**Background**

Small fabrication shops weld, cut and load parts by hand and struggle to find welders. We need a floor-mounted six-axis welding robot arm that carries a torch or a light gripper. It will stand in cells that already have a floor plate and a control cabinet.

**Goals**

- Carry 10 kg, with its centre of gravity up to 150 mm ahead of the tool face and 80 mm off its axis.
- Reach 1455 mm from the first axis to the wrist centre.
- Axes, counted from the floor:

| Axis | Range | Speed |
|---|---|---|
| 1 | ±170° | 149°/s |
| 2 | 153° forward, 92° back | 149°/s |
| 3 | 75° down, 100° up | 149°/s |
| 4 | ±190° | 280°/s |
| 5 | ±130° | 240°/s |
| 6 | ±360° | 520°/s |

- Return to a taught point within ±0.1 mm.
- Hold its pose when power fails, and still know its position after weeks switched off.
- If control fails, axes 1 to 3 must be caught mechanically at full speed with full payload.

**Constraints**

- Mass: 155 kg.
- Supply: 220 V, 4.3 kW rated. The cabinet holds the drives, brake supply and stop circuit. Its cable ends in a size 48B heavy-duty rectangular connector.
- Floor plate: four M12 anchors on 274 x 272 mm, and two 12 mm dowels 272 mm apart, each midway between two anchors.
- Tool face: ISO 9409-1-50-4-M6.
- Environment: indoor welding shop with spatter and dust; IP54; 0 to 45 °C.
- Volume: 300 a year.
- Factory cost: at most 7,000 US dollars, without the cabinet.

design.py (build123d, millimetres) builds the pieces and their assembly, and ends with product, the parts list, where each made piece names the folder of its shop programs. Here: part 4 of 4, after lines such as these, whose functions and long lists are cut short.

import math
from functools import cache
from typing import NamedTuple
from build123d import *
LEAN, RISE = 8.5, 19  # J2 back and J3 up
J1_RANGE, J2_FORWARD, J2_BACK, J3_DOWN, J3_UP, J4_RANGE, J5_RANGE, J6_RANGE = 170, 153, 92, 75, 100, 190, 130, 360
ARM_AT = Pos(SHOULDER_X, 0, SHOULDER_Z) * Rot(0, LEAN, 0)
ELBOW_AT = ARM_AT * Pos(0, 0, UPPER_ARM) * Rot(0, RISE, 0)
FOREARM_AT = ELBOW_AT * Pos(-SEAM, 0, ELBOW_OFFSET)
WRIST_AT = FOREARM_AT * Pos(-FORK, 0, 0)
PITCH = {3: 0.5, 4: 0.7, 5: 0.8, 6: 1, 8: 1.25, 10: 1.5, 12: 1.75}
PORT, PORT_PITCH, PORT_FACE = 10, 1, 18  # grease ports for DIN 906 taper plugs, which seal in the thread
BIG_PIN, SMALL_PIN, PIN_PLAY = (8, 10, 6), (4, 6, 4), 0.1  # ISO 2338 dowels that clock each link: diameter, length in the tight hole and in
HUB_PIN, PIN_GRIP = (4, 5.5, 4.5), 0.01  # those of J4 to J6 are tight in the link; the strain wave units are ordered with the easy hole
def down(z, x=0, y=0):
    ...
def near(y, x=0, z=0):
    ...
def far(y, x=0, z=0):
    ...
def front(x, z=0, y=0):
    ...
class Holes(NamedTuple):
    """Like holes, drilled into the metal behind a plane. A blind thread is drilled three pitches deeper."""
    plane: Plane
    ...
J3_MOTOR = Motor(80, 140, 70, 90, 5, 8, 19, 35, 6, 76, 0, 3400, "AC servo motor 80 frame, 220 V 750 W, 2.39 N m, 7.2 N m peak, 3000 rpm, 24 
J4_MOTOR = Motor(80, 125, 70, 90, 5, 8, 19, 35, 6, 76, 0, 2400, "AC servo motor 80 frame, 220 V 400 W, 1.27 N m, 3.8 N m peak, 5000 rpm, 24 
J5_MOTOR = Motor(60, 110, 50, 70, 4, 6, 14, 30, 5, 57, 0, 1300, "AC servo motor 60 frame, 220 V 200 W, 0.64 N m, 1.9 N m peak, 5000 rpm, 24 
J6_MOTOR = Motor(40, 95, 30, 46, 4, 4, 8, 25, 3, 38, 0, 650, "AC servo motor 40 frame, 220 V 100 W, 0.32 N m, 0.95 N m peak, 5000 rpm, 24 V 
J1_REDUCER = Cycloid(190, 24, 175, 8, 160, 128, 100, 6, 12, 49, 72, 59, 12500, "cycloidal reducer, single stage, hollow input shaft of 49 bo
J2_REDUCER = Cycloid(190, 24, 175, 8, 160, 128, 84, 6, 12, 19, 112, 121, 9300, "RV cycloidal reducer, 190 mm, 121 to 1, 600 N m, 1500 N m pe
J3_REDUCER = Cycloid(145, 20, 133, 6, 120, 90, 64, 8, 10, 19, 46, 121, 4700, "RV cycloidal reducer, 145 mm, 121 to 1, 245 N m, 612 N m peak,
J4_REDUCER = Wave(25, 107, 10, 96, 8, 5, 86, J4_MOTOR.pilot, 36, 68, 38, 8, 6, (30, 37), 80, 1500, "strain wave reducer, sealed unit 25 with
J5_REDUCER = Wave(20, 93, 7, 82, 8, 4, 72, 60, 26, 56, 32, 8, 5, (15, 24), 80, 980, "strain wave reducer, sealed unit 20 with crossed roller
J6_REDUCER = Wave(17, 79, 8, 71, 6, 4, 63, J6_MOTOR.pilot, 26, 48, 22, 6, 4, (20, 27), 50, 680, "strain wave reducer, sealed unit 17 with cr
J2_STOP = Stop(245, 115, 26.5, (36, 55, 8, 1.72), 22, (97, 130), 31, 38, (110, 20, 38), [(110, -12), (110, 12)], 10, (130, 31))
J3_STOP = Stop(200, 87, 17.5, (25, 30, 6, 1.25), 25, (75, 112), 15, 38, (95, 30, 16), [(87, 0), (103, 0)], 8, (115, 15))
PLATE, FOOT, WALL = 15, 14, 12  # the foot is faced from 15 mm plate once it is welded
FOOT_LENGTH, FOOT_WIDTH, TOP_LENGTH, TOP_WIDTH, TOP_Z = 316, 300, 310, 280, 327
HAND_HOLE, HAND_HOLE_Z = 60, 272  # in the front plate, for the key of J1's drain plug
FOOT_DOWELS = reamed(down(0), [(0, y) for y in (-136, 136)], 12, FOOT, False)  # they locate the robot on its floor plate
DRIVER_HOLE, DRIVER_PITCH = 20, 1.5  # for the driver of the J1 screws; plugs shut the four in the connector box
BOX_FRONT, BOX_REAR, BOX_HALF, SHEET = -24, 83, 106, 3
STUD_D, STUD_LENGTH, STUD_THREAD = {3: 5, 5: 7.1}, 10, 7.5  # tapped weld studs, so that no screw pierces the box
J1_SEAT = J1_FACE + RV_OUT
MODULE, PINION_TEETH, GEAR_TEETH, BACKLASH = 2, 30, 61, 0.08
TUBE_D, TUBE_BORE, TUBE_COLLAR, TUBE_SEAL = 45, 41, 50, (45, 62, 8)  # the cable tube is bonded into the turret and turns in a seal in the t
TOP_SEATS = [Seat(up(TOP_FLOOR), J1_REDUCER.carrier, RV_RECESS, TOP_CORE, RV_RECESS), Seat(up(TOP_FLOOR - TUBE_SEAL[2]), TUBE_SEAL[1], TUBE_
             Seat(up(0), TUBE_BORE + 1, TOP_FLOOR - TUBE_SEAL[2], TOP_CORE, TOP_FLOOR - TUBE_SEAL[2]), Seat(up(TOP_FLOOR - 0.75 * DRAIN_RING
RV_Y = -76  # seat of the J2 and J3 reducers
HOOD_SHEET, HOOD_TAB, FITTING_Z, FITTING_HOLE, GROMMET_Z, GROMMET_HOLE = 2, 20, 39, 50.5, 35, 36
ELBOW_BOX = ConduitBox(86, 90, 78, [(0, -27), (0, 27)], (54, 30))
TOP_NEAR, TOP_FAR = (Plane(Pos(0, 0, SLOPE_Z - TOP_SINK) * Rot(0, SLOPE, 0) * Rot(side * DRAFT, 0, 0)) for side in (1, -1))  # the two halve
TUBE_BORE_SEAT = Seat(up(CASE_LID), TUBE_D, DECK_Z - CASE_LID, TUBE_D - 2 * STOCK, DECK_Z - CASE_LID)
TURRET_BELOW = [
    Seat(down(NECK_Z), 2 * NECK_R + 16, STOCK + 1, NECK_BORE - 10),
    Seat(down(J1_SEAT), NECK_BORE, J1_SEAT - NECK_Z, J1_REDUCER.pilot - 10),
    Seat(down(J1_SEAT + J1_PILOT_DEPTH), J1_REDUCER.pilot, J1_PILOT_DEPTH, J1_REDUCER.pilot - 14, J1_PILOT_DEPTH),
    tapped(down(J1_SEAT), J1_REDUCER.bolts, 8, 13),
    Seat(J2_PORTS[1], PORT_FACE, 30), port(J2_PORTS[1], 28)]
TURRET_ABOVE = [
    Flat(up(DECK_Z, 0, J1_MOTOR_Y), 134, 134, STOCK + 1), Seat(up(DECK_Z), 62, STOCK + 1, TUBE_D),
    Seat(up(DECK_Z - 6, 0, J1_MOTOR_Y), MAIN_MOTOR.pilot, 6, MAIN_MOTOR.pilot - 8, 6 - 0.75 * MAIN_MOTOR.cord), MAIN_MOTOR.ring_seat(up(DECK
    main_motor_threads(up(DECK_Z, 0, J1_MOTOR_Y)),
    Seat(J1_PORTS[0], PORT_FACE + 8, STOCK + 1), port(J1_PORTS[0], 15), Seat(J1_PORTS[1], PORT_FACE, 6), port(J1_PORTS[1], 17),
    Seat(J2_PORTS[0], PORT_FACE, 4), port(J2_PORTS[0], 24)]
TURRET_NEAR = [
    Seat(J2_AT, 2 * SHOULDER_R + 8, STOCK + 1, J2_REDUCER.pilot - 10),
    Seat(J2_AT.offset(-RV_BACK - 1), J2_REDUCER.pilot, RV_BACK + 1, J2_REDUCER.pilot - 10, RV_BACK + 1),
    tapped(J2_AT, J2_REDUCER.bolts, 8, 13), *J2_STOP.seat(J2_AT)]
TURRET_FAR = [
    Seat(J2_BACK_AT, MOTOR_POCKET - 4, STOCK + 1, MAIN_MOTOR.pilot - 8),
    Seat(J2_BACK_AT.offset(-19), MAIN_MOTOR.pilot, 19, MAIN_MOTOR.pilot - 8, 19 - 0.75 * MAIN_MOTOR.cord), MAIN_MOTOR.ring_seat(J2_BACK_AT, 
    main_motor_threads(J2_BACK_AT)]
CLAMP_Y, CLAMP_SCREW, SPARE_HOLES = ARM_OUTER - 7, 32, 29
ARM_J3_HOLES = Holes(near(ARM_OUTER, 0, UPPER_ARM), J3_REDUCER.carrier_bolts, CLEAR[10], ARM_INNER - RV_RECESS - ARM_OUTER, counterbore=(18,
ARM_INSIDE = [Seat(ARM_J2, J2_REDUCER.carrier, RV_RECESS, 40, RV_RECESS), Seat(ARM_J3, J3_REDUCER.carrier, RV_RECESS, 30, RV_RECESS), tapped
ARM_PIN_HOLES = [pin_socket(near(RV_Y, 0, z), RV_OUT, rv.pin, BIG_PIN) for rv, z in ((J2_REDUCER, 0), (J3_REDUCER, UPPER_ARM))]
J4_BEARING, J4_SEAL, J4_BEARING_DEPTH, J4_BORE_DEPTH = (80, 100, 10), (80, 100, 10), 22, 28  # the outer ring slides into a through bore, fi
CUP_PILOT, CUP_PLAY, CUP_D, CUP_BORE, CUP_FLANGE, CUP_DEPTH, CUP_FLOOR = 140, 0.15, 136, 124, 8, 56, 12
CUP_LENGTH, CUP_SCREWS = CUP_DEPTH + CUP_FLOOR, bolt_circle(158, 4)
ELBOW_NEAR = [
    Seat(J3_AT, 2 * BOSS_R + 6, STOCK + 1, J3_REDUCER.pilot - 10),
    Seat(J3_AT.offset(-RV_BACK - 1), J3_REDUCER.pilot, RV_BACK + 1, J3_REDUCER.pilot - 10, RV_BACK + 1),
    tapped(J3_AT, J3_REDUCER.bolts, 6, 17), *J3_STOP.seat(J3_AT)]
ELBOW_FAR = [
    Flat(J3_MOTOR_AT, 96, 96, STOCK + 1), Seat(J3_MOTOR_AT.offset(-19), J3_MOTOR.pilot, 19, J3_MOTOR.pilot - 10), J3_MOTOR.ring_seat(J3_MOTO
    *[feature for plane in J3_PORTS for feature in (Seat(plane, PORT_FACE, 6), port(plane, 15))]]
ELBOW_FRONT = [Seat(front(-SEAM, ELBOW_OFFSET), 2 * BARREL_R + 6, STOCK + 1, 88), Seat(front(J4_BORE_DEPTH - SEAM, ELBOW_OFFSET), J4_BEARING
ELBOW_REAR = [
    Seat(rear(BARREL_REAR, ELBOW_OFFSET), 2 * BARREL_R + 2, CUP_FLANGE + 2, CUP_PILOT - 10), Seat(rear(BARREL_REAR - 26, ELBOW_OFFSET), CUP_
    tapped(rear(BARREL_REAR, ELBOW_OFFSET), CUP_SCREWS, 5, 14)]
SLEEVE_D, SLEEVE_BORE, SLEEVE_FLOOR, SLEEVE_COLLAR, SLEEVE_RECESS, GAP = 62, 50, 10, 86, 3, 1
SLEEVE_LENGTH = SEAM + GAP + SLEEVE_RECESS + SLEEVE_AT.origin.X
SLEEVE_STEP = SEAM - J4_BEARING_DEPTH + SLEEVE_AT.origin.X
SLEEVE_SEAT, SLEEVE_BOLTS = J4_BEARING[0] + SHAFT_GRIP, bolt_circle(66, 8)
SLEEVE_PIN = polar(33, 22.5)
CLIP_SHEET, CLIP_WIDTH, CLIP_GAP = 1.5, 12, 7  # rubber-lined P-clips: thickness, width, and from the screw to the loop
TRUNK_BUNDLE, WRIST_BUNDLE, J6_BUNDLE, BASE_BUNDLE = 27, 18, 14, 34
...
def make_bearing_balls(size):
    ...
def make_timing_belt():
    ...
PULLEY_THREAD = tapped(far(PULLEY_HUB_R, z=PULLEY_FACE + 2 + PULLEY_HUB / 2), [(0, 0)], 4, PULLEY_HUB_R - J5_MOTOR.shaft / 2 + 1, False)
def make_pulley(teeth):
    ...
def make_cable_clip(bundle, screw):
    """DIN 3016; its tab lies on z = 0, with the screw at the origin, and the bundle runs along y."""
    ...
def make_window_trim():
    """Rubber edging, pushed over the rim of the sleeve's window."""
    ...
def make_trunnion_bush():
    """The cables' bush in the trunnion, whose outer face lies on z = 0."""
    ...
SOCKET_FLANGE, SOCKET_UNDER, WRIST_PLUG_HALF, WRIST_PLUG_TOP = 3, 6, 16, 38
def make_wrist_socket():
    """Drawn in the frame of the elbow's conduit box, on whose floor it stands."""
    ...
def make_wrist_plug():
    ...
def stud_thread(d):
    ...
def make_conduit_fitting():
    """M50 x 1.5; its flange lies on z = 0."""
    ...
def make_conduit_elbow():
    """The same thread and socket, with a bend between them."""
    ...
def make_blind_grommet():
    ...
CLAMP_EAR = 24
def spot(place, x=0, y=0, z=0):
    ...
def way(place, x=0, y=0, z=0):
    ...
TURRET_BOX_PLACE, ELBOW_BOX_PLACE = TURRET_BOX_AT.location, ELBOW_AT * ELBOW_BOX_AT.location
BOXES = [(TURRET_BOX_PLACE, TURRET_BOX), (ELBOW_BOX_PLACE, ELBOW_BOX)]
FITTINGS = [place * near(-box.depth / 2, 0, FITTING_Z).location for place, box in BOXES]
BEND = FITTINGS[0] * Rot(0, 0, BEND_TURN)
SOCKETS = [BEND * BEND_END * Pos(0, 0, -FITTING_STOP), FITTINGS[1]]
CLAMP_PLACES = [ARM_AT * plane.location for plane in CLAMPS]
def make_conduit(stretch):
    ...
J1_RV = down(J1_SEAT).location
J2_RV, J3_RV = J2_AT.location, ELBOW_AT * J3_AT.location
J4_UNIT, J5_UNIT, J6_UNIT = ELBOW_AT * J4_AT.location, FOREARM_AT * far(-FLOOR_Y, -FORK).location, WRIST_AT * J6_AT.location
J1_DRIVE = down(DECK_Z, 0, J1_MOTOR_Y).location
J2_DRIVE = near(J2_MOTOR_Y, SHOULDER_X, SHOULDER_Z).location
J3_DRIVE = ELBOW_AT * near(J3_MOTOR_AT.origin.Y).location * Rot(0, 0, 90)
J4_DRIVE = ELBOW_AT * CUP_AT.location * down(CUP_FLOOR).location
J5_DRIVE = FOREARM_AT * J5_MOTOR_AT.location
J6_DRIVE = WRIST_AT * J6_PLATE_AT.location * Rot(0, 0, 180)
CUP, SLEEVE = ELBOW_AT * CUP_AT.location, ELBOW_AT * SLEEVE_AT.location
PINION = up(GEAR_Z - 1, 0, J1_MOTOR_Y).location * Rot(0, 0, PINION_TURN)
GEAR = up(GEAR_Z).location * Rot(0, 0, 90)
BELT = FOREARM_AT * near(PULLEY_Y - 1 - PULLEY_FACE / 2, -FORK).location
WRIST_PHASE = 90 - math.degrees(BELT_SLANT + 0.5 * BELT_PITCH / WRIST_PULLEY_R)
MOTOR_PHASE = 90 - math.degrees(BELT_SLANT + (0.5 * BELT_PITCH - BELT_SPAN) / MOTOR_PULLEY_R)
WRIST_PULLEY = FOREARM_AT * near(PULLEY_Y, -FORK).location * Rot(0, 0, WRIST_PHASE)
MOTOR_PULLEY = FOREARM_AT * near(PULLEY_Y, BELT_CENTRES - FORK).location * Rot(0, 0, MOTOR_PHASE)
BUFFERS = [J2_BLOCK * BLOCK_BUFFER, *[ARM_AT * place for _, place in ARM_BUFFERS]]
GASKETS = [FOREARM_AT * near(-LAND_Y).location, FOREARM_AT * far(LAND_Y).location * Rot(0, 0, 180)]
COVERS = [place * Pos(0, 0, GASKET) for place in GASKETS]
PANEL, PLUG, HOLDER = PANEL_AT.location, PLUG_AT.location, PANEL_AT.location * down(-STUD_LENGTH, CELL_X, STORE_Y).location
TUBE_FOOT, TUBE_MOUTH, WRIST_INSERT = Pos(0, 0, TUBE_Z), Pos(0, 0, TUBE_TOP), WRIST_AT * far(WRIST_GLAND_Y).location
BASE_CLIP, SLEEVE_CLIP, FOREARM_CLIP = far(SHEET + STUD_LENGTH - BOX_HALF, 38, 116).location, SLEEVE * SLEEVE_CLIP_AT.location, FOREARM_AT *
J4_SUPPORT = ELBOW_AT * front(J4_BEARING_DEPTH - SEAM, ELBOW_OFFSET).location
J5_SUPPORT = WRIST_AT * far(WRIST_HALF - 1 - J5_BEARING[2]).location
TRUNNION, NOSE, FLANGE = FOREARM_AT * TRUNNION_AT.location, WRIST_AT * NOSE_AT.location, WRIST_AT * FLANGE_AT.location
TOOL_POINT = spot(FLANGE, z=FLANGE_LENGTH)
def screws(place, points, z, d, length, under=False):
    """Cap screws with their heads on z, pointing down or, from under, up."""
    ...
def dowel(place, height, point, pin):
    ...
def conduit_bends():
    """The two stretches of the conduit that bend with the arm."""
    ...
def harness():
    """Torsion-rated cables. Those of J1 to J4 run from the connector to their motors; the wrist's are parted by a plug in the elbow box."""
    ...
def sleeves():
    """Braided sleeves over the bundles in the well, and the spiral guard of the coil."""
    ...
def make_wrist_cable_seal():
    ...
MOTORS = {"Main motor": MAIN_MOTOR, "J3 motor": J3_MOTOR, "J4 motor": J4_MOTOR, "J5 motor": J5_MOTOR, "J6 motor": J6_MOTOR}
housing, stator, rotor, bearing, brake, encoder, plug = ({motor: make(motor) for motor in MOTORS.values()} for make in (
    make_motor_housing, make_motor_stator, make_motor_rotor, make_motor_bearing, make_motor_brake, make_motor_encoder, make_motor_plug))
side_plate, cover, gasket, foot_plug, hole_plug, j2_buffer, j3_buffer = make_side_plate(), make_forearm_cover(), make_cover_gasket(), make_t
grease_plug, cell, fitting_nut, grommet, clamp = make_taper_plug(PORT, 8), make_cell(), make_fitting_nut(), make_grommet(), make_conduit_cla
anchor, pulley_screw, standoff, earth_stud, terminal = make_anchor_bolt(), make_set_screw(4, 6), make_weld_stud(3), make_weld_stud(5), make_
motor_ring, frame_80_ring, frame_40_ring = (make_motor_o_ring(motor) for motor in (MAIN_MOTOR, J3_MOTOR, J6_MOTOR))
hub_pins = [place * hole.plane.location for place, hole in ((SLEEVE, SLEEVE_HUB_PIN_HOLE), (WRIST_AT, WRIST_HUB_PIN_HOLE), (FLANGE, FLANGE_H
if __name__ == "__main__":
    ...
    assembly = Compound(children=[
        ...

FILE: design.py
        J3_RV * make_rv_o_ring(J3_REDUCER),  # J3 reducer O-ring-1
        J3_RV * make_rv_face_o_ring(J3_REDUCER),  # J3 reducer face O-ring-1
        *screws(J3_RV, J3_REDUCER.bolts, J3_REDUCER.flange, 6, 35),  # J3 case screw
        *screws(ARM_AT * ARM_J3_HOLES.plane.location, ARM_J3_HOLES.points, -11, 10, 55),  # J3 carrier screw
        J3_DRIVE * housing[J3_MOTOR],  # J3 motor housing-1
        J3_DRIVE * stator[J3_MOTOR],  # J3 motor stator-1
        J3_DRIVE * rotor[J3_MOTOR],  # J3 motor rotor-1
        *[J3_DRIVE * seat * bearing[J3_MOTOR] for seat in J3_MOTOR.bearings],  # J3 motor bearing
        J3_DRIVE * brake[J3_MOTOR],  # J3 motor brake-1
        J3_DRIVE * encoder[J3_MOTOR],  # J3 motor encoder-1
        *[J3_DRIVE * socket * plug[J3_MOTOR] for socket in J3_MOTOR.sockets],  # J3 motor plug
        *screws(J3_DRIVE, J3_MOTOR.bolts, -J3_MOTOR.flange, 5, 16, True),  # J3 motor screw
        *[place * frame_80_ring for place in (J3_DRIVE, J4_DRIVE, CUP)],  # Motor O-ring

        CUP * make_j4_motor_cup(),  # J4 motor cup-1
        *screws(CUP, CUP_SCREWS, CUP_LENGTH, 5, 20),  # Cup screw
        J4_DRIVE * housing[J4_MOTOR],  # J4 motor housing-1
        J4_DRIVE * stator[J4_MOTOR],  # J4 motor stator-1
        J4_DRIVE * rotor[J4_MOTOR],  # J4 motor rotor-1
        *[J4_DRIVE * seat * bearing[J4_MOTOR] for seat in J4_MOTOR.bearings],  # J4 motor bearing

        J4_DRIVE * brake[J4_MOTOR],  # J4 motor brake-1
        J4_DRIVE * encoder[J4_MOTOR],  # J4 motor encoder-1
        *[J4_DRIVE * socket * plug[J4_MOTOR] for socket in J4_MOTOR.sockets],  # J4 motor plug
        *screws(J4_DRIVE, J4_MOTOR.bolts, -J4_MOTOR.flange, 5, 16, True),  # J4 motor screw
        J4_UNIT * make_wave_housing(J4_REDUCER),  # J4 reducer housing-1
        J4_UNIT * make_wave_output(J4_REDUCER),  # J4 reducer flexspline-1
        J4_UNIT * make_wave_rollers(J4_REDUCER),  # J4 reducer crossed rollers-1
        J4_UNIT * make_wave_input_bearing(J4_REDUCER),  # J4 reducer input bearing-1
        J4_UNIT * down(J4_REDUCER.out - 3.5).location * make_wave_seal(J4_REDUCER),  # J4 reducer seal-1
        J4_UNIT * make_wave_generator(J4_REDUCER, J4_MOTOR, CUP_FLOOR),  # J4 reducer wave generator-1
        *screws(J4_UNIT, J4_REDUCER.bolts, 0, 5, 20),  # J4 reducer screw
        SLEEVE * make_j4_sleeve(),  # J4 sleeve-1
        *screws(SLEEVE, J4_REDUCER.hub_bolts, SLEEVE_FLOOR, 6, 20),  # Sleeve screw
        *[dowel(place, 0, (0, 0), HUB_PIN) for place in hub_pins],  # Hub dowel
        dowel(SLEEVE, SLEEVE_LENGTH, SLEEVE_PIN, SMALL_PIN),  # Sleeve dowel-1
        SLEEVE * make_window_trim(),  # Window trim-1
        SLEEVE_CLIP * make_cable_clip(WRIST_BUNDLE, 4),  # Sleeve clip-1
        FOREARM_CLIP * make_cable_clip(J6_BUNDLE, 4),  # Forearm clip-1
        *[screw for place in (SLEEVE_CLIP, FOREARM_CLIP) for screw in screws(place, [(0, 0)], CLIP_SHEET, 4, 6)],  # Clip screw
        J4_SUPPORT * make_bearing_ring(J4_BEARING, True),  # J4 bearing outer ring-1
        J4_SUPPORT * make_bearing_ring(J4_BEARING, False),  # J4 bearing inner ring-1
        J4_SUPPORT * make_bearing_balls(J4_BEARING),  # J4 bearing balls-1
        J4_SUPPORT * down(J4_BEARING[2] + J4_SEAL[2]).location * make_lip_seal(J4_SEAL[0], J4_SEAL[1] + 0.2, J4_SEAL[2]),  # J4 seal-1

        FOREARM_AT * make_forearm(),  # Forearm-1
        *screws(FOREARM_AT * front(-ROOT_PLATE).location, SLEEVE_BOLTS, 0, 6, 25),  # Forearm screw
        FOREARM_AT * front(-CROTCH).location * make_blind_grommet(),  # Blind grommet-1
        *[place * gasket for place in GASKETS],  # Cover gasket
        *[place * cover for place in COVERS],  # Forearm cover
        *[screw for place in COVERS for screw in screws(place, COVER_SCREWS, COVER_SEAT, 4, 20)],  # Cover screw
        J5_DRIVE * make_j5_motor_plate(),  # J5 motor plate-1
        *screws(J5_DRIVE, MOTOR_PLATE_SCREWS, MOTOR_PLATE[2], 4, 12),  # Motor plate screw
        J5_DRIVE * housing[J5_MOTOR],  # J5 motor housing-1
        J5_DRIVE * stator[J5_MOTOR],  # J5 motor stator-1
        J5_DRIVE * Rot(0, 0, MOTOR_PHASE) * rotor[J5_MOTOR],  # J5 motor rotor-1
        *[J5_DRIVE * seat * bearing[J5_MOTOR] for seat in J5_MOTOR.bearings],  # J5 motor bearing
        J5_DRIVE * brake[J5_MOTOR],  # J5 motor brake-1
        J5_DRIVE * encoder[J5_MOTOR],  # J5 motor encoder-1
        *[J5_DRIVE * socket * plug[J5_MOTOR] for socket in J5_MOTOR.sockets],  # J5 motor plug
        *screws(J5_DRIVE, J5_MOTOR.bolts, -J5_MOTOR.flange, 4, 10, True),  # J5 motor screw
        MOTOR_PULLEY * make_pulley(MOTOR_TEETH),  # Motor pulley-1
        WRIST_PULLEY * make_pulley(WRIST_TEETH),  # Wrist pulley-1
        *[place * PULLEY_THREAD.plane.location * pulley_screw for place in (MOTOR_PULLEY, WRIST_PULLEY)],  # Pulley set screw
        BELT * make_timing_belt(),  # Timing belt-1
        J5_UNIT * make_wave_housing(J5_REDUCER),  # J5 reducer housing-1
        J5_UNIT * make_wave_output(J5_REDUCER),  # J5 reducer flexspline-1
        J5_UNIT * make_wave_rollers(J5_REDUCER),  # J5 reducer crossed rollers-1
        J5_UNIT * make_wave_input_bearing(J5_REDUCER),  # J5 reducer input bearing-1
        J5_UNIT * down(J5_REDUCER.out - 3.5).location * make_wave_seal(J5_REDUCER),  # J5 reducer seal-1
        J5_UNIT * Rot(0, 0, 180 - WRIST_PHASE) * make_wave_generator(J5_REDUCER),  # J5 reducer wave generator-1
        *screws(J5_UNIT, J5_REDUCER.bolts, -J5_REDUCER.flange, 4, 14, True),  # J5 reducer screw
        *screws(J5_UNIT, J5_REDUCER.hub_bolts, J5_REDUCER.out + J5_WALL, 5, 16),  # Wrist screw
        TRUNNION * make_j5_trunnion(),  # J5 trunnion-1
        *screws(TRUNNION, TRUNNION_BOLTS, TRUNNION_FLANGE, 4, 12),  # Trunnion screw
        TRUNNION * Pos(0, 0, TRUNNION_FLANGE) * make_trunnion_bush(),  # Trunnion bush-1
        J5_SUPPORT * make_bearing_ring(J5_BEARING, True),  # J5 bearing outer ring-1
        J5_SUPPORT * make_bearing_ring(J5_BEARING, False),  # J5 bearing inner ring-1
        J5_SUPPORT * make_bearing_balls(J5_BEARING),  # J5 bearing balls-1

        WRIST_AT * make_wrist_body(),  # Wrist body-1
        WRIST_INSERT * make_wrist_cable_seal(),  # Wrist cable seal-1
        NOSE * make_j6_housing(),  # J6 housing-1
        *screws(NOSE, NOSE_BOLTS, NOSE_LENGTH - NOSE_SINK, 4, 40),  # J6 housing screw
        NOSE * down(NOSE_LENGTH - 1).location * make_lip_seal(*J6_SEAL),  # J6 seal-1
        J6_UNIT * make_wave_housing(J6_REDUCER),  # J6 reducer housing-1
        J6_UNIT * make_wave_output(J6_REDUCER),  # J6 reducer flexspline-1
        J6_UNIT * make_wave_rollers(J6_REDUCER),  # J6 reducer crossed rollers-1
        J6_UNIT * make_wave_input_bearing(J6_REDUCER),  # J6 reducer input bearing-1
        J6_UNIT * down(J6_REDUCER.out - 3.5).location * make_wave_seal(J6_REDUCER),  # J6 reducer seal-1
        J6_UNIT * Rot(0, 0, 180) * make_wave_generator(J6_REDUCER, J6_MOTOR, J6_PLATE),  # J6 reducer wave generator-1
        *[place * frame_40_ring for place in (J6_DRIVE, J6_DRIVE * down(J6_PLATE).location)],  # J6 motor O-ring
        J6_DRIVE * make_j6_motor_plate(),  # J6 motor plate-1
        *screws(J6_DRIVE, J6_REDUCER.bolts, 0, 4, 25, True),  # J6 reducer screw
        J6_DRIVE * housing[J6_MOTOR],  # J6 motor housing-1
        J6_DRIVE * stator[J6_MOTOR],  # J6 motor stator-1
        J6_DRIVE * rotor[J6_MOTOR],  # J6 motor rotor-1
        *[J6_DRIVE * seat * bearing[J6_MOTOR] for seat in J6_MOTOR.bearings],  # J6 motor bearing
        J6_DRIVE * brake[J6_MOTOR],  # J6 motor brake-1
        J6_DRIVE * encoder[J6_MOTOR],  # J6 motor encoder-1
        *[J6_DRIVE * socket * plug[J6_MOTOR] for socket in J6_MOTOR.sockets],  # J6 motor plug
        *screws(J6_DRIVE, J6_MOTOR.bolts, -J6_MOTOR.flange, 4, 12, True),  # J6 motor screw
        FLANGE * make_tool_flange(),  # Tool flange-1
        *screws(FLANGE, J6_REDUCER.hub_bolts, FLANGE_LENGTH - FLANGE_RECESS_DEPTH - 6, 4, 16),  # Flange screw

        TURRET_BOX_PLACE * make_turret_box_bracket(),  # Turret box bracket-1
        TURRET_BOX_PLACE * make_turret_box_hood(),  # Turret box hood-1
        ELBOW_BOX_PLACE * make_wrist_socket(),  # Wrist socket-1
        ELBOW_BOX_PLACE * make_wrist_plug(),  # Wrist plug-1
        *screws(ELBOW_BOX_PLACE, ELBOW_BOX.socket_threads.points, SHEET + SOCKET_FLANGE, 3, 6),  # Socket screw
        ELBOW_BOX_PLACE * make_elbow_box_bracket(),  # Elbow box bracket-1
        ELBOW_BOX_PLACE * make_elbow_box_hood(),  # Elbow box hood-1
        *[screw for place, box in BOXES for screw in screws(place, box.screws, SHEET, 6, 12)],  # Bracket screw
        *[screw for place, box in BOXES for screw in screws(place * box.hood_threads.plane.location, box.hood_threads.points, HOOD_SHEET, 3, 5)],  # Hood screw
        *[place * far(box.depth / 2, 0, GROMMET_Z).location * grommet for place, box in BOXES],  # Grommet
        BEND * make_conduit_elbow(),  # Conduit elbow-1
        FITTINGS[1] * make_conduit_fitting(),  # Conduit fitting-1
        *[place * down(-SHEET).location * fitting_nut for place in FITTINGS],  # Fitting nut
        *[place * clamp for place in CLAMP_PLACES],  # Conduit clamp
        *[screw for place in CLAMP_PLACES for screw in screws(place, [(-CLAMP_SCREW, 0), (CLAMP_SCREW, 0)], CLAMP_EAR, 6, 35)],  # Clamp screw
        Pos() * make_conduit(0),  # Turret conduit-1
        Pos() * make_conduit(1),  # Arm conduit-1
        Pos() * make_conduit(2),  # Elbow conduit-1
    ])

    ORANGE, BLACK = "#ee5a1e paint", "black plastic"
    pieces = {}

    def made(name, material, finish, *holes):
        threads = [thread for pattern in holes if isinstance(pattern, Holes) and pattern.pitch for thread in pattern.threads()]
        pieces[name] = {"folder": name.lower().replace(" ", "_"), "material": material, "finish": finish, **({"threads": threads} if threads else {})}

    def bought(name, what, material, finish, grams, **more):
        pieces[name] = {"bought": what, "material": material, "finish": finish, "grams": round(grams, 1), **more}

    def thread(male, d, pitch, z0, z1):
        return [{"male": male, "d": d, "pitch": pitch, "from": [0, 0, z0], "to": [0, 0, z1]}]

    for name in ("Foot plate", "Side plate", "Front plate", "Top plate", "Connector box", "Box frame", "Connector panel", "J1 index block", "J1 stop holder"):
        made(name, "mild steel S235", ORANGE)
    for name in ("J2 stop block", "J3 stop block"):
        made(name, "steel C45", ORANGE)
    for name in ("Turret cover", "Turret box bracket", "Turret box hood", "Elbow box bracket", "Elbow box hood"):
        made(name, "steel DC01", ORANGE)
    # The cover stays as cast. The true grade of the four links is A356-T6 (EN AC-42100 T6: yield 190 MPa, 75 HB)
    for name in ("Upper arm", "Elbow housing", "Forearm", "Forearm cover", "Wrist body"):
        made(name, "aluminium A356", ORANGE)
    made("Turret", "ductile iron", ORANGE)
    made("Battery board", "FR4", "green plastic")
    made("Cable tube", "steel C45", "blackened steel")
    made("J1 stop pin", "steel C45", "zinc steel")
    for name in ("Cover gasket", "Panel gasket"):  # closed-cell; drawn at their free thickness, into the cover that squeezes them
        made(name, "foam", "black rubber")
    made("Centre gear", "case-hardening steel 16MnCr5", "bright steel")
    made("J1 pinion", "case-hardening steel 16MnCr5", "bright steel")
    made("J4 motor cup", "aluminium 6061-T6", ORANGE)
    made("J4 sleeve", "steel C45", "blackened steel")
    made("J5 motor plate", "mild steel S235", "zinc steel")
    made("J5 trunnion", "steel C45", "blackened steel")
    made("J6 housing", "aluminium 6061-T6", "#30383c paint")
    made("J6 motor plate", "aluminium 6061-T6", "aluminium")
    made("Tool flange", "steel C45", "blackened steel")

    MOTOR_PARTS = {"housing": ("aluminium", "#1c1d1f paint", 0.32, 1), "stator": ("copper and electrical steel", "copper", 0.3, 1), "rotor": ("alloy steel", "bright steel", 0.22, 1), "bearing": ("bearing steel", "ground steel", 0.018, 2),
                   "brake": ("steel", "zinc steel", 0.11, 1), "encoder": ("FR4", "green plastic", 0.01, 1), "plug": ("PA6", BLACK, 0.002, 2)}
    RV_PARTS = {"case": ("alloy steel", "grey steel", 0.36, 1), "carrier": ("alloy steel", "bright steel", 0.45, 1), "input": ("alloy steel", "blackened steel", 0.028, 1), "bearing": ("bearing steel", "ground steel", 0.032, 2),
                "cycloid disc": ("bearing steel", "bright steel", 0.048, 2), "seal": ("rubber NBR", "black rubber", 0.002, 1), "O-ring": ("rubber NBR", "black rubber", 0.0004, 1),
                "face O-ring": ("rubber NBR", "black rubber", 0.0001, 1)}
    J1_PARTS = {**RV_PARTS, "carrier": ("alloy steel", "bright steel", 0.38, 1), "input": ("alloy steel", "blackened steel", 0.08, 1), "input bearing": ("bearing steel", "ground steel", 0.009, 2)}
    WAVE_PARTS = {"housing": ("alloy steel", "grey steel", 0.575, 1), "flexspline": ("alloy steel", "bright steel", 0.255, 1), "crossed rollers": ("bearing steel", "ground steel", 0.03, 1),
                  "wave generator": ("alloy steel", "blackened steel", 0.13, 1), "input bearing": ("bearing steel", "ground steel", 0.008, 1), "seal": ("rubber NBR", "black rubber", 0.002, 1)}
    CYCLOIDS = {"J1 reducer": J1_REDUCER, "J2 reducer": J2_REDUCER, "J3 reducer": J3_REDUCER}
    WAVES = {"J4 reducer": J4_REDUCER, "J5 reducer": J5_REDUCER, "J6 reducer": J6_REDUCER}
    for units, parts in ((MOTORS, MOTOR_PARTS), (CYCLOIDS, RV_PARTS), ({"J1 reducer": J1_REDUCER}, J1_PARTS), (WAVES, WAVE_PARTS)):
        for name, unit in units.items():
            for part, (material, finish, share, _) in parts.items():
                bought(f"{name} {part}", unit.name, material, finish, share * unit.grams)
    for name, unit in MOTORS.items():
        pieces[f"{name} rotor"]["threads"] = unit.end_thread.threads()
    for name in ("J1 reducer", "J3 reducer"):
        pieces[f"{name} carrier"]["threads"] = CYCLOIDS[name].carrier_threads.threads()
    for name, unit in WAVES.items():
        pieces[f"{name} flexspline"]["threads"] = unit.hub_threads.threads()
    pieces["J1 reducer input"]["threads"] = J1_INPUT_THREADS.threads()
    for name, size, grams in (("J4 bearing", "61816-2RS C3, 80 x 100 x 10", 150), ("J5 bearing", "61810-2RS C3, 50 x 65 x 7", 52)):
        for part, finish, share in (("outer ring", "ground steel", 0.46), ("inner ring", "ground steel", 0.41), ("balls", "bright steel", 0.13)):
            bought(f"{name} {part}", f"deep groove ball bearing {size}", "bearing steel", finish, share * grams)
    for name, size, grams in (("Tube seal", TUBE_SEAL, 13), ("J4 seal", J4_SEAL, 32), ("J6 seal", J6_SEAL, 20)):
        bought(name, "rotary shaft seal {} x {} x {}, type A, nbr".format(*size), "rubber NBR", "black rubber", grams)
    for name, teeth, grams in (("Motor pulley", MOTOR_TEETH, 27), ("Wrist pulley", WRIST_TEETH, 42)):
        bought(name, f"timing pulley HTD 5M, {teeth} teeth, 9 mm belt, bore 14, keyway", "aluminium 6061", "aluminium", grams, threads=PULLEY_THREAD.threads())
    bought("Timing belt", "timing belt HTD 5M, 5 mm pitch, 9 wide, endless, 500 long, 100 teeth", "rubber", "black rubber", 16, flexible=True)
    for part, material, finish, grams in (("housing", "aluminium A380", "#4b504e paint", 480), ("insert", "PC", "light grey plastic", 420), ("lever", "PA6-GF30", BLACK, 110), ("hood", "aluminium A380", "#565c5c paint", 560), ("gland", "PA6", BLACK, 170),
                                          ("gasket", "rubber NBR", "black rubber", 7)):
        bought(f"Connector {part}", "heavy-duty connector set 48B, 2 x 64 contacts and earth, 500 V 16 A, with flange gasket, lever, hood and M50 gland", material, finish, grams)
    for name, grams in (("Turret conduit", 73), ("Arm conduit", 80), ("Elbow conduit", 53)):
        bought(name, "corrugated polyamide conduit, 50 mm", "PA6", BLACK, grams, flexible=True)
    bought("Conduit fitting", "conduit fitting M50 x 1.5 with locking clip for 50 mm conduit", "PA6", BLACK, 55, threads=thread(True, 50, 1.5, 0, -13))
    bought("Conduit elbow", "conduit fitting M50 x 1.5, 45 degree elbow, with locking clip for 50 mm conduit", "PA6", BLACK, 70, threads=thread(True, 50, 1.5, 0, -13))
    bought("Fitting nut", "lock nut M50 x 1.5, polyamide", "PA6", BLACK, 9, threads=thread(False, 50, 1.5, 0, 7))
    bought("Conduit clamp", "conduit clamp clip for 50 mm conduit", "PA6", BLACK, 32)
    bought("Grommet", "rubber grommet 28 x 36 for 3 mm sheet", "rubber NBR", "black rubber", 6)
    for name, size, grams in (("Tube", "41 mm, 12", 16), ("Wrist", "48 mm, 2", 17)):
        bought(f"{name} cable seal", f"slit multi-cable grommet insert, {size} cables", "rubber NBR", "black rubber", grams)
    bought("Tube grommet", "rubber edge grommet for a tube of 41 mm bore", "rubber NBR", "black rubber", 6)
    bought("Trunnion bush", "rubber cable bush for a 42 mm hole", "rubber NBR", "black rubber", 9)
    bought("Window trim", "rubber edge trim for a 6 mm wall, 150 long", "rubber NBR", "black rubber", 2.5)
    for name, bundle, grams in (("Base", BASE_BUNDLE, 9), ("Sleeve", WRIST_BUNDLE, 6), ("Forearm", J6_BUNDLE, 5)):
        bought(f"{name} clip", f"rubber-lined P-clip DIN 3016, {bundle} x {CLIP_WIDTH}", "steel", "zinc steel", grams)
    for name, grams in (("Wrist socket", 45), ("Wrist plug", 45)):
        bought(name, "rectangular connector, sealed panel socket and latching plug with side entry, 12 power contacts 250 V 10 A and 14 signal contacts", "PA6", BLACK, grams)
    for name, stop, grams in (("J2 crush tube", J2_STOP, 120), ("J3 crush tube", J3_STOP, 50)):
        bought(name, "crush tube, aluminium 6060 with 180 MPa yield, {0} x {1}, wall {3}, with steel cap, steel foot and M{2} stud, made to order".format(*stop.buffer), "aluminium", "aluminium", grams,
               threads=thread(True, stop.buffer[2], PITCH[stop.buffer[2]], 0, -1.5 * stop.buffer[2]))
    for name, size, grams in (("Main motor", "110 x 2", 1.4), ("Motor", "70 x 1.5", 0.5), ("J6 motor", "30 x 1.5", 0.2), ("Drain", "12 x 1.5", 0.1)):
        bought(f"{name} O-ring", f"O-ring {size}", "rubber NBR", "black rubber", grams)
    bought("Hole plug", "rubber plug for a 7.5 mm hole", "rubber NBR", "black rubber", 0.7)
    bought("Foot plug", "taper plug DIN 906 M20x1.5, hexagon socket 10", "mild steel S235", "zinc steel", 21, threads=thread(True, DRIVER_HOLE, DRIVER_PITCH, 0, -10))
    bought("Blind grommet", "blind rubber grommet for an 80 mm hole", "rubber NBR", "black rubber", 24)
    bought("Grease plug", "taper plug DIN 906 M10x1, hexagon socket 5, coated with thread sealant", "mild steel S235", "zinc steel", 4.2, threads=thread(True, PORT, PORT_PITCH, 0, -8))
    bought("Breather", "breather plug M10x1", "PA6", BLACK, 5, threads=thread(True, PORT, PORT_PITCH, 0, -8))
    bought("Grease nipple", "grease nipple M10x1 with a dust cap", "steel", BLACK, 25, threads=thread(True, PORT, PORT_PITCH, 0, -8))
    bought("Encoder battery", "primary lithium cell ER26500, size C, 3.6 V 8.5 Ah", "steel", "blue plastic", 55)
    bought("Battery holder", "battery clip holder for two size C cells, with a lead and plug for each", "PP", BLACK, 22)
    for name, d, grams in (("Standoff", 3, 1.1), ("Earth stud", 5, 2), ("Clip stud", 5, 2)):
        bought(name, f"tapped weld stud, type IT, M{d}, {STUD_D[d]} x {STUD_LENGTH}", "mild steel S235", "copper", grams, threads=stud_thread(d).threads())
    bought("Earth terminal", "ring terminal M5, 2.5 mm2", "copper", "tin", 1.5)
    SCREWS = {  # size, count; grade 12.9, and but for the earth screws set with medium thread lock, which also seals the through holes
        "Panel screw": ("M5x12", 6), "Connector screw": ("M6x10", 4), "Earth screw": ("M5x6", 2), "Holder screw": ("M3x6", 2), "Board screw": ("M3x6", 4), "Base clip screw": ("M5x8", 1), "Turret cover screw": ("M6x12", 2),
        "J1 case screw": ("M8x35", 12), "J1 carrier screw": ("M12x25", 6), "Centre gear screw": ("M5x16", 6), "J1 motor screw": ("M8x20", 4),
        "J2 case screw": ("M8x35", 12), "J2 carrier screw": ("M12x90", 6), "J2 motor screw": ("M8x20", 4), "J2 stop screw": ("M10x50", 2),
        "J3 case screw": ("M6x35", 12), "J3 carrier screw": ("M10x55", 8), "J3 motor screw": ("M5x16", 4), "J3 stop screw": ("M8x50", 2),
        "Cup screw": ("M5x20", 4), "J4 motor screw": ("M5x16", 4), "J4 reducer screw": ("M5x20", 8), "Sleeve screw": ("M6x20", 8), "Forearm screw": ("M6x25", 8), "Cover screw": ("M4x20", 12),
        "Motor plate screw": ("M4x12", 4), "J5 motor screw": ("M4x10", 4), "J5 reducer screw": ("M4x14", 8), "Wrist screw": ("M5x16", 8), "Trunnion screw": ("M4x12", 4),
        "J6 housing screw": ("M4x40", 6), "J6 reducer screw": ("M4x25", 6), "J6 motor screw": ("M4x12", 4), "Flange screw": ("M4x16", 6),
        "J2 shaft screw": ("M6x25", 1), "J3 shaft screw": ("M6x25", 1), "Clip screw": ("M4x6", 2), "Socket screw": ("M3x6", 2),
        "Bracket screw": ("M6x12", 4), "Hood screw": ("M3x5", 4), "Clamp screw": ("M6x35", 4)}
    for name, (size, _) in SCREWS.items():
        pieces[name] = {"bought": f"ISO4762 {size}", "finish": ORANGE if name in ("J3 carrier screw", "Cup screw", "Cover screw", "Turret cover screw", "J2 stop screw", "J3 stop screw") else "blackened steel"}
    bought("Anchor bolt", "floor anchor bolt, 12 mm, socket head", "steel", "blackened steel", 30)
    for name, size in (("Pinion set screw", "ISO4026 M5x6"), ("Pulley set screw", "ISO4026 M4x6"), ("Stop pin set screw", "ISO4026 M8x8"), ("Carrier dowel", "ISO2338 8x16"), ("Hub dowel", "ISO2338 4x10"), ("Sleeve dowel", "ISO2338 4x10")):
        pieces[name] = {"bought": size}

    def one(*names):
        return [f"{name}-1" for name in names]

    def some(name, *numbers):
        return [f"{name}-{k}" for k in numbers]

    def bolts(*names):
        return [copy for name in names for copy in some(name, *range(1, SCREWS[name][1] + 1))]

    def unit(name, parts, copy=0, only=None, but=()):
        return [f"{name} {part}-{copy * count + k + 1}" for part, (*_, count) in parts.items() if part in (only or parts) and part not in but for k in range(count)]

    def motor_case(name, copy=0):
        return unit(name, MOTOR_PARTS, copy, but=["rotor"])

    def rv_side(name, carrier):
        return unit(name, RV_PARTS, only=["carrier", "bearing", "cycloid disc", "face O-ring"] if carrier else ["case", "seal", "O-ring"])

    def wave_case(name):
        return unit(name, WAVE_PARTS, only=["housing", "input bearing", "seal"])

    def put(copies, place=Location(), travel=40, back=False):
        """They come down the z of place or, from the back, up it."""
        return {"put": copies, "from": [round(v, 5) for v in way(place, z=-1 if back else 1)], "travel": travel}

    def group(name, first, *steps):
        return {"group": name, "steps": [{"put": first}, *steps]}

    def hinge(name, on_body, moves, place, limits=None):
        return {"name": name, "type": "hinge", "on": on_body, "moves": moves, "at": list(spot(place)), "axis": list(way(place, z=1)), **({"range": limits} if limits else {})}

    def reduces(follows, drive, ratio, *between):
        return {"follows": follows, "drive": drive, "ratio": ratio, "between": one(*between), "unit": True}

    def drive(joint, motor, copy, rated, peak, speed):
        return {"joint": joint, "by": [f"{motor} stator-{copy}", f"{motor} rotor-{copy}"], "rated": rated, "peak": peak, "speed": speed, "brake": True}

    def fit(seat, size="H7", depth=0, **more):
        return {"at": list(spot(seat.plane, z=seat.height - (depth or seat.height / 2))), "d": seat.d, "size": size, **more}

    def datums(face, pilot=None):
        """A seat's floor, and the pilot in it or else its own wall."""
        pilot = pilot or face
        return [list(spot(face.plane, pilot.d / 2 + (-2 if pilot is face else 2))), list(spot(pilot.plane, pilot.d / 2, 0, pilot.height / 2))]

    def held(faces, *features):
        return {"general": "ISO 2768-mK", **({"datums": faces} if faces else {}), "features": list(features)}

    NEAR, FAR = near(0).location, far(0).location
    product = {
        "name": "six-axis welding robot arm",
        "yearly": 300,
        "pieces": pieces,
        "stands": False,
        "mounted": ["Foot plate-1", *some("Anchor bolt", 1, 2, 3, 4)],
        "bodies": {  # balls, rollers, cycloid discs and the belt have motions of their own; each is listed with a neighbour
            "base": ["Foot plate-1"],
            "turret": [*one("Turret", "Turret cover", "Cable tube", "Tube grommet", "Tube cable seal", "Breather", "Grease nipple", "J2 stop block", "J2 crush tube", "Turret box bracket", "Turret box hood", "Grommet", "Conduit elbow",
                            "Fitting nut", "Turret conduit"), *rv_side("J1 reducer", False), *rv_side("J2 reducer", False), *motor_case("Main motor"), *motor_case("Main motor", 1), *some("Main motor O-ring", 1, 2),
                       *bolts("J1 case screw", "J1 motor screw", "J2 case screw", "J2 motor screw", "J2 stop screw", "Turret cover screw"),
                       *some("Grease plug", 1, 2, 3), *some("Hole plug", 1, 2), *some("Bracket screw", 1, 2), *some("Hood screw", 1, 2)],
            "centre gear": [*one("Centre gear", "J1 reducer input"), *bolts("Centre gear screw")],
            "J1 rotor": one("Main motor rotor", "J1 pinion", "Pinion set screw"),
            "upper arm": [*one("Upper arm", "Arm conduit"), *rv_side("J2 reducer", True), *rv_side("J3 reducer", True), *some("Conduit clamp", 1, 2), *bolts("J2 carrier screw", "J3 carrier screw", "Clamp screw"),
                          "J2 crush tube-2", *some("J3 crush tube", 1, 2), *some("Carrier dowel", 2, 3)],
            "J2 rotor": ["Main motor rotor-2", *one("J2 reducer input", "J2 shaft screw")],
            "elbow": [*one("Elbow housing", "J4 motor cup", "J4 bearing outer ring", "J4 bearing balls", "J4 seal", "Elbow box bracket", "Elbow box hood", "Elbow conduit", "Conduit fitting", "J3 stop block", "Wrist socket", "Wrist plug"),
                      *rv_side("J3 reducer", False), *wave_case("J4 reducer"), *motor_case("J3 motor"), *motor_case("J4 motor"), *some("Motor O-ring", 1, 2, 3), "Grommet-2", "Fitting nut-2",
                      *bolts("J3 case screw", "J3 motor screw", "J3 stop screw", "Cup screw", "J4 motor screw", "J4 reducer screw", "Socket screw"), *some("Grease plug", 4, 5), *some("Bracket screw", 3, 4), *some("Hood screw", 3, 4)],
            "J3 rotor": one("J3 motor rotor", "J3 reducer input", "J3 shaft screw"),
            "forearm": [*one("Forearm", "Blind grommet", "J4 sleeve", "J4 reducer flexspline", "J4 reducer crossed rollers", "J4 bearing inner ring", "J5 motor plate", "Timing belt", "J5 trunnion", "J5 bearing inner ring",
                             "Hub dowel", "Sleeve dowel", "Window trim", "Sleeve clip", "Forearm clip", "Trunnion bush"), *wave_case("J5 reducer"), *bolts("Clip screw"),
                        *motor_case("J5 motor"), *some("Cover gasket", 1, 2), *some("Forearm cover", 1, 2), *bolts("Sleeve screw", "Forearm screw", "Cover screw", "Motor plate screw", "J5 motor screw", "J5 reducer screw", "Trunnion screw")],
            "J4 rotor": one("J4 motor rotor", "J4 reducer wave generator"),
            "J5 rotor": one("J5 motor rotor", "Motor pulley", "Pulley set screw"),
            "J5 input": [*one("J5 reducer wave generator", "Wrist pulley"), "Pulley set screw-2"],
            "wrist": [*one("Wrist body", "J5 reducer flexspline", "J5 reducer crossed rollers", "J5 bearing outer ring", "J5 bearing balls", "J6 housing", "J6 seal", "J6 motor plate", "Wrist cable seal"),
                      *wave_case("J6 reducer"), *motor_case("J6 motor"), *some("J6 motor O-ring", 1, 2), "Hub dowel-2", *bolts("Wrist screw", "J6 housing screw", "J6 reducer screw", "J6 motor screw")],
            "J6 rotor": one("J6 motor rotor", "J6 reducer wave generator"),
            "flange": [*one("Tool flange", "J6 reducer flexspline", "J6 reducer crossed rollers"), "Hub dowel-3", *bolts("Flange screw")]},
        "joins": [  # the pedestal has MAG fillet welds
            *[[plate, wall, "weld"] for plate in one("Foot plate", "Top plate") for wall in ("Side plate-1", "Side plate-2", "Front plate-1")],
            *[["Front plate-1", side, "weld"] for side in some("Side plate", 1, 2)], ["Box frame-1", "Connector box-1", "weld"],
            *[[plate, wall, "weld"] for plate in one("Foot plate", "Top plate") for wall in one("Connector box", "Box frame")],
            *[[stud, "Connector panel-1", "weld"] for stud in (*some("Standoff", *range(1, 7)), "Earth stud-1")], *[[stud, "Connector box-1", "weld"] for stud in ("Earth stud-2", "Clip stud-1")],
            *[[block, "Top plate-1", "weld"] for block in one("J1 index block", "J1 stop holder")],
            ["Cable tube-1", "Turret-1", "glue"], ["Tube cable seal-1", "Cable tube-1", "press"], ["Tube grommet-1", "Cable tube-1", "press"], *[[plug, "Turret-1", "press"] for plug in some("Hole plug", 1, 2)],
            ["Window trim-1", "J4 sleeve-1", "press"], ["Trunnion bush-1", "J5 trunnion-1", "press"], ["Wrist cable seal-1", "Wrist body-1", "press"],
            ["Tube seal-1", "Top plate-1", "press"], ["J4 seal-1", "Elbow housing-1", "press"], ["J6 seal-1", "J6 housing-1", "press"],
            ["J4 bearing inner ring-1", "J4 sleeve-1", "press"], ["J4 bearing outer ring-1", "Elbow housing-1", "glue"], ["J5 bearing outer ring-1", "Wrist body-1", "press"],
            *[[f"Carrier dowel-{k}", f"J{k} reducer carrier-1", "press"] for k in (1, 2, 3)], ["Sleeve dowel-1", "J4 sleeve-1", "press"],
            ["Hub dowel-1", "J4 sleeve-1", "press"], ["Hub dowel-2", "Wrist body-1", "press"], ["Hub dowel-3", "Tool flange-1", "press"],
            *[[f"Encoder battery-{k}", "Battery holder-1", "clamp"] for k in (1, 2)],  # spring clips hold the cells, locking clips the ends of the conduit
            ["Wrist plug-1", "Wrist socket-1", "snap"], ["Arm conduit-1", "Conduit clamp-1", "clamp"], ["Arm conduit-1", "Conduit clamp-2", "clamp"], ["Turret conduit-1", "Conduit elbow-1", "clamp"], ["Elbow conduit-1", "Conduit fitting-1", "clamp"]],

        "joints": [
            hinge("J1", "base", "turret", Pos(0, 0, J1_SEAT), [-J1_RANGE, J1_RANGE]),
            hinge("J2", "turret", "upper arm", ARM_AT * far(RV_Y).location, [-J2_FORWARD - LEAN, J2_BACK - LEAN]),
            hinge("J3", "upper arm", "elbow", ELBOW_AT * far(RV_Y).location, [-J3_DOWN - RISE, J3_UP - RISE]),
            hinge("J4", "elbow", "forearm", J4_SUPPORT, [-J4_RANGE, J4_RANGE]),
            hinge("J5", "forearm", "wrist", WRIST_AT * FAR, [-J5_RANGE, J5_RANGE]),
            hinge("J6", "wrist", "flange", FLANGE, [-J6_RANGE, J6_RANGE]),
            hinge("J1 input", "turret", "centre gear", GEAR), hinge("J1 motor", "turret", "J1 rotor", PINION), hinge("J2 motor", "turret", "J2 rotor", J2_DRIVE), hinge("J3 motor", "elbow", "J3 rotor", J3_DRIVE),
            hinge("J4 motor", "elbow", "J4 rotor", J4_DRIVE), hinge("J5 input", "forearm", "J5 input", WRIST_PULLEY), hinge("J5 motor", "forearm", "J5 rotor", J5_DRIVE), hinge("J6 motor", "wrist", "J6 rotor", J6_DRIVE)],
        "couples": [
            reduces("J1 input", "J1", J1_REDUCER.ratio, "J1 reducer input", "J1 reducer carrier"),
            {"follows": "J1 motor", "drive": "J1 input", "ratio": -GEAR_TEETH / PINION_TEETH, "between": one("J1 pinion", "Centre gear")},
            reduces("J2 motor", "J2", -J2_REDUCER.ratio, "J2 reducer input", "J2 reducer carrier"),
            reduces("J3 motor", "J3", J3_REDUCER.ratio, "J3 reducer input", "J3 reducer carrier"),
            reduces("J4 motor", "J4", -J4_REDUCER.ratio, "J4 reducer wave generator", "J4 reducer flexspline"),
            reduces("J5 input", "J5", J5_REDUCER.ratio, "J5 reducer wave generator", "J5 reducer flexspline"),
            {"follows": "J5 motor", "drive": "J5 input", "between": one("Motor pulley", "Wrist pulley"), "belt": "Timing belt-1"},
            reduces("J6 motor", "J6", -J6_REDUCER.ratio, "J6 reducer wave generator", "J6 reducer flexspline")],
        "drives": [drive("J1", "Main motor", 1, 412, 1030, 149), drive("J2", "Main motor", 2, 490, 1400, 149), drive("J3", "J3 motor", 1, 240, 610, 149),
                   drive("J4", "J4 motor", 1, 63, 137, 280), drive("J5", "J5 motor", 1, 34, 74, 240), drive("J6", "J6 motor", 1, 11, 33, 520)],
        "tools": [{"on": "Tool flange-1", "at": list(TOOL_POINT), "payload_kg": 10}],
        # The cabinet, left out, holds the drives and the stop circuit; its stop buttons cut the drives and the brake supply. All rails enter by the 16 A contacts of the connector:
        #   motors: 220 V three-phase from one drive each; J1 and J2 8 A (24 A peak) on 1.5 mm2 and two contacts a phase, J3 4 A (12 A) on 0.75 mm2, J4 2.6 A, J5 1.5 A and J6 1 A on 0.5 mm2;
        #     the cables of J5 and J6 go on through the 10 A plug in the elbow box
        #   brakes: 24 V, 2.5 A in all, one output a drive, on a pair in each motor's power cable
        #   encoders: 5 V, 0.15 A each, from its drive, with the serial pair in one shielded cable a motor
        #   encoder backup: 3.6 V, under 1 mA, from two cells through the battery board to a pair in each encoder cable
        #   earth: from the connector to a stud of its own on the panel and one in the pedestal, and to each motor, and so to its link, in the power cable
        "cables": harness() + sleeves() + conduit_bends(),
        "order": [
            group("box", one("Connector box"), put(["Earth stud-2"], PANEL, 100), put(one("Clip stud"), FAR, 20), put(one("Box frame"), PANEL, 10)),
            {"put": one("Foot plate")}, put(["@box"]), put(one("Front plate")), put(some("Side plate", 1, 2)), put(one("Top plate")), put(one("J1 index block", "J1 stop holder")),
            put(one("J1 stop pin"), FAR, 80), put(one("Stop pin set screw"), travel=15), put(one("Tube seal", "Drain O-ring"), travel=20), {"put": ["Grease plug-6"], "path": [[0, 0, HAND_HOLE_Z + PLATE - TOP_Z], [-120, 0, 0]]},
            group("J1 gearing", unit("J1 reducer", J1_PARTS), put(one("Centre gear")), put(bolts("Centre gear screw")), put(["Carrier dowel-1"], J1_RV, 15)),
            group("turret", one("Turret"), put(["@J1 gearing"], J1_RV, 100), put(bolts("J1 case screw"), J1_RV, 60),
                  put(["Grease plug-1", *one("Breather", "Grease nipple"), *some("Hole plug", 1, 2)], travel=12), put(["Grease plug-2"], J1_RV, 40), put(["Grease plug-3"], PANEL, 12)),
            put(["@turret"], travel=60), put(bolts("J1 carrier screw"), J1_RV, 30), put(some("Foot plug", 1, 2, 3, 4), J1_RV, 15),
            group("tube", one("Cable tube"), put(one("Tube grommet"), J1_RV, 20)), put(["@tube"], travel=140), put(one("Tube cable seal"), travel=20),
            group("J1 drive", unit("Main motor", MOTOR_PARTS), put(one("J1 pinion"), J1_DRIVE), put(one("Pinion set screw"), PINION * FAR, 12)),
            put(["Main motor O-ring-1"], travel=140), put(["@J1 drive"], travel=180), put(bolts("J1 motor screw"), travel=30),
            put(unit("J2 reducer", RV_PARTS, but=["input"]), NEAR, 70), put(bolts("J2 case screw"), NEAR),
            group("J2 stop", one("J2 stop block"), put(["J2 crush tube-1"], BUFFERS[0], 15)), put(["@J2 stop"], NEAR, 50), put(bolts("J2 stop screw"), NEAR, 55), put(["Carrier dowel-2"], NEAR, 15),
            group("arm", one("Upper arm"), *[put([buffer], place, 15) for buffer, place in zip(("J2 crush tube-2", "J3 crush tube-1", "J3 crush tube-2"), BUFFERS[1:])]), put(["@arm"], NEAR, 50), put(bolts("J2 carrier screw"), FAR, 110),
            group("J2 drive", unit("Main motor", MOTOR_PARTS, 1), put(one("J2 reducer input"), NEAR), put(bolts("J2 shaft screw"), NEAR, 70)),
            put(["Main motor O-ring-2"], FAR), put(["@J2 drive"], FAR, 130), put(bolts("J2 motor screw"), FAR, 30),
            group("elbow", one("Elbow housing"), put(unit("J3 reducer", RV_PARTS, but=["input"]), NEAR, 70), put(bolts("J3 case screw"), NEAR), put(one("J3 stop block"), NEAR), put(bolts("J3 stop screw"), NEAR, 55),
                  put(["Carrier dowel-3"], NEAR, 15), put(some("Grease plug", 4, 5), FAR, 15)),
            put(["@elbow"], FAR), put(bolts("J3 carrier screw"), NEAR, 70),
            group("J3 drive", unit("J3 motor", MOTOR_PARTS), put(one("J3 reducer input"), NEAR), put(bolts("J3 shaft screw"), NEAR, 120)),
            put(["Motor O-ring-1"], FAR), put(["@J3 drive"], FAR, 140), put(bolts("J3 motor screw"), FAR, 25),
            group("sleeve", one("J4 sleeve"), put(["Hub dowel-1"], J4_UNIT, 10, True)),
            group("J4 drive", one("J4 motor cup"), put(["Motor O-ring-3"], J4_UNIT), put(unit("J4 reducer", WAVE_PARTS), J4_UNIT), put(bolts("J4 reducer screw"), J4_UNIT),
                  put(["@sleeve"], J4_UNIT), put(bolts("Sleeve screw"), J4_UNIT, 200), put(one("Window trim"), SLEEVE * FAR, 20), put(one("Sleeve clip"), SLEEVE_CLIP, 10), put(["Clip screw-1"], SLEEVE_CLIP, 10),
                  put(one("J4 bearing outer ring", "J4 bearing inner ring", "J4 bearing balls"), J4_UNIT), put(one("Sleeve dowel"), J4_UNIT, 10)),  # the wrist's cables are wound on here, at the bench
            put(["@J4 drive"], CUP, 300), put(bolts("Cup screw"), CUP, 25), put(one("J4 seal"), J4_UNIT),  # the bearing centres the sleeve before the cup, with its easy pilot, is screwed fast; then a retaining compound is wicked in
            put(["Motor O-ring-2"], CUP, 70), put(unit("J4 motor", MOTOR_PARTS), CUP, 100), put(bolts("J4 motor screw"), CUP, 25),
            put(one("Forearm"), J4_UNIT), put(bolts("Forearm screw"), J4_UNIT, 470), put(one("Blind grommet"), J4_UNIT, 20),
            group("wrist", one("Wrist body"), put(["Hub dowel-2"], NEAR, 25),  # over an anvil that enters by the bore of the cable insert
                  put(one("J5 bearing outer ring", "J5 bearing inner ring", "J5 bearing balls"), FAR, 15)),
            put(["@wrist"], J4_UNIT, 140), put(unit("J5 reducer", WAVE_PARTS), NEAR, 50), put(bolts("J5 reducer screw"), NEAR, 25), put(bolts("Wrist screw"), FAR, 130),
            group("J6 motor", one("J6 motor plate"), put(["J6 motor O-ring-1"], J6_UNIT, 10, True), put(unit("J6 motor", MOTOR_PARTS), J6_UNIT, 30, True), put(bolts("J6 motor screw"), J6_UNIT, 15, True), put(["J6 motor O-ring-2"], J6_UNIT, 20)),
            group("flange", one("Tool flange"), put(["Hub dowel-3"], J6_UNIT, 10, True)),
            group("J6 drive", one("J6 housing"), put(one("J6 seal"), J6_UNIT, 15), put(unit("J6 reducer", WAVE_PARTS), J6_UNIT, 40, True), put(["@J6 motor"], J6_UNIT, 30, True), put(bolts("J6 reducer screw"), J6_UNIT, 30, True),
                  put(["@flange"], J6_UNIT, 25), put(bolts("Flange screw"), J6_UNIT)),
            put(["@J6 drive"], J6_UNIT, 130), put(bolts("J6 housing screw"), J6_UNIT, 50),
            put(one("Wrist cable seal"), FAR, 45), put(one("J5 trunnion"), FAR), put(bolts("Trunnion screw"), FAR, 20), put(one("Trunnion bush"), FAR, 30), put(one("Forearm clip"), FAR, 20), put(["Clip screw-2"], FAR, 20),
            group("J5 drive", one("J5 motor plate"), put(unit("J5 motor", MOTOR_PARTS), FAR), put(bolts("J5 motor screw"), FAR, 15), put(one("Motor pulley"), NEAR, 25), put(["Pulley set screw-1"], MOTOR_PULLEY * FAR, 10)),
            put(["@J5 drive"], NEAR, 140), put(bolts("Motor plate screw"), NEAR, 20), put(one("Wrist pulley"), NEAR, 25), put(["Pulley set screw-2"], WRIST_PULLEY * FAR, 60),
            {"put": one("Timing belt"), "in_place": "wound"},  # it is lifted over the flanges with the motor slid forward
            *[step for k, side in ((1, NEAR), (2, FAR)) for step in (put([f"Cover gasket-{k}"], side, 25), put([f"Forearm cover-{k}"], side, 25), put(some("Cover screw", *range(6 * k - 5, 6 * k + 1)), side, 35))],
            put(one("Turret cover"), TOP_NEAR, 20), put(bolts("Turret cover screw"), TOP_NEAR, 15),
            *[step for k, name, fitting, (place, _), mouth in zip((1, 2), ("Turret", "Elbow"), ("Conduit elbow", "Conduit fitting"), BOXES, FITTINGS) for step in (
                put(one(f"{name} box bracket"), place), put(some("Bracket screw", 2 * k - 1, 2 * k), place, 15), put([f"Grommet-{k}"], FAR, 8), put(one(fitting), mouth, 15), put([f"Fitting nut-{k}"], mouth, 12, True))],
            put(one("Wrist socket"), ELBOW_BOX_PLACE, 15), put(bolts("Socket screw"), ELBOW_BOX_PLACE, 10), put(one("Wrist plug"), ELBOW_BOX_PLACE, 15),
            put(some("Conduit clamp", 1, 2), NEAR), put(bolts("Clamp screw"), NEAR, 45), {"put": one("Arm conduit"), "in_place": "threaded"},  # the clamps open to take it
            put(one("Turret conduit"), SOCKETS[0], 24), put(one("Elbow conduit"), NEAR, 24),
            *[step for k, name, (place, _) in zip((1, 2), ("Turret", "Elbow"), BOXES) for step in (put(one(f"{name} box hood"), place, 90), put(some("Hood screw", 2 * k - 1, 2 * k), FAR, 10))],
            group("panel", one("Connector panel"), put([*some("Standoff", *range(1, 7)), "Earth stud-1"], HOLDER),
                  put(one("Connector gasket"), PANEL), put(one(*[f"Connector {part}" for part in ("housing", "insert", "lever", "hood", "gland")]), PANEL), put(bolts("Connector screw"), PANEL, 12),  # hood and gland are plugged on last
                  put(["Earth terminal-1"], HOLDER), put(["Earth screw-1"], HOLDER), put(one("Battery holder"), HOLDER), put(bolts("Holder screw"), HOLDER), put(some("Encoder battery", 1, 2), HOLDER),
                  put(one("Battery board"), HOLDER), put(bolts("Board screw"), HOLDER)),
            *[{"put": [copy], "path": [[0, 40, 0], [140, 0, 0]]} for copy in one("Base clip", "Base clip screw")], put(["Earth terminal-2"], PANEL, 180), put(["Earth screw-2"], PANEL, 180), put(one("Panel gasket"), PANEL, 100), put(["@panel"], PANEL, 110), put(bolts("Panel screw"), PANEL, 15),
            put(some("Anchor bolt", 1, 2, 3, 4))],
        "show": [
            {"move": {"J1": -50, "J2": -38, "J3": -22, "J4": 30, "J5": -55, "J6": -180}, "seconds": 1.4},
            {"move": {"J1": -20, "J2": -46, "J3": -10, "J4": -15, "J5": -62, "J6": -60}, "seconds": 1},
            {"move": {"J1": 15, "J2": -46, "J3": -10, "J4": 15, "J5": -62, "J6": 60}, "seconds": 1},
            {"move": {"J1": 50, "J2": -34, "J3": -28, "J4": -45, "J5": -50, "J6": 200}, "seconds": 1.2},
            {"move": {"J1": 0, "J2": 0, "J3": 0, "J4": 0, "J5": 0, "J6": 0}, "seconds": 1.4}],
        "tolerances": {  # the seats of reducers, motors and ball bearings, and the tool's pilot; the two pilots of the J1 gears hold their centre distance to 0.05
            "Foot plate": held([], {"at": [0, FOOT_DOWELS.points[0][1], FOOT / 2], "d": FOOT_DOWELS.d, "size": "H7"}, {"at": [0, FOOT_DOWELS.points[1][1], FOOT / 2], "d": FOOT_DOWELS.d, "size": "H7"}),
            "Top plate": held(datums(TOP_SEATS[0]), fit(TOP_SEATS[0]), fit(TOP_SEATS[1], "H8", position=0.1)),
            "Turret": held(datums(TURRET_BELOW[1], TURRET_BELOW[2]), fit(TURRET_BELOW[2]), fit(TUBE_BORE_SEAT, position=0.05), fit(TURRET_ABOVE[2], position=0.1), fit(TURRET_NEAR[1], position=0.1), fit(TURRET_FAR[1], position=0.1)),
            "Upper arm": held(datums(ARM_INSIDE[0]), fit(ARM_INSIDE[0]), fit(ARM_INSIDE[1], position=0.09),
                              *[{"at": list(spot(hole.plane, z=-3)), "d": hole.d, "size": "H7", "position": 0.07} for hole in ARM_PIN_HOLES]),
            "Elbow housing": held(datums(ELBOW_NEAR[0], ELBOW_NEAR[1]), fit(ELBOW_NEAR[1]), fit(ELBOW_FAR[1], position=0.03), fit(ELBOW_FRONT[1], "JS7", position=0.1), fit(ELBOW_REAR[1], "H8", position=0.1)),
            "J4 motor cup": held([], {"at": [0, 0, CUP_FLOOR / 2], "d": J4_MOTOR.pilot, "size": "H7"}),
            "J4 sleeve": held([], {"at": [SLEEVE_SEAT / 2, 0, SLEEVE_STEP + 5], "size": "js6", "ra": 0.4}),
            "Forearm": held(datums(FOREARM_NEAR[1], FOREARM_NEAR[2]), fit(FOREARM_NEAR[2]), fit(FOREARM_FAR[2], position=0.05), fit(FOREARM_ROOT[1], position=0.2)),
            "J5 trunnion": held([], {"at": [TRUNNION_SEAT / 2, 0, TRUNNION_STEP - 4], "size": "js6", "ra": 0.4}),
            "Wrist body": held(datums(WRIST_NEAR[1]), fit(WRIST_NEAR[1]), fit(WRIST_FAR[0], "JS7", position=0.05), fit(WRIST_FRONT[1], position=0.1, depth=4)),
            "J6 housing": held([], {"at": [0, 0, NOSE_LENGTH / 3], "d": J6_REDUCER.body, "size": "H7"}),
            "J6 motor plate": held([], {"at": [0, 0, J6_PLATE / 2], "d": J6_MOTOR.pilot, "size": "H7"}),
            "Tool flange": held([], {"at": [0, 0, FLANGE_LENGTH - 3], "d": FLANGE_RECESS, "size": "H7"})},
        "spec": {"grams": 155000, "volts": 220, "watts": 4300, "ip": 54, "celsius": [0, 45], "mates": [["Tool flange-1", "PCD 50"]]},
    }
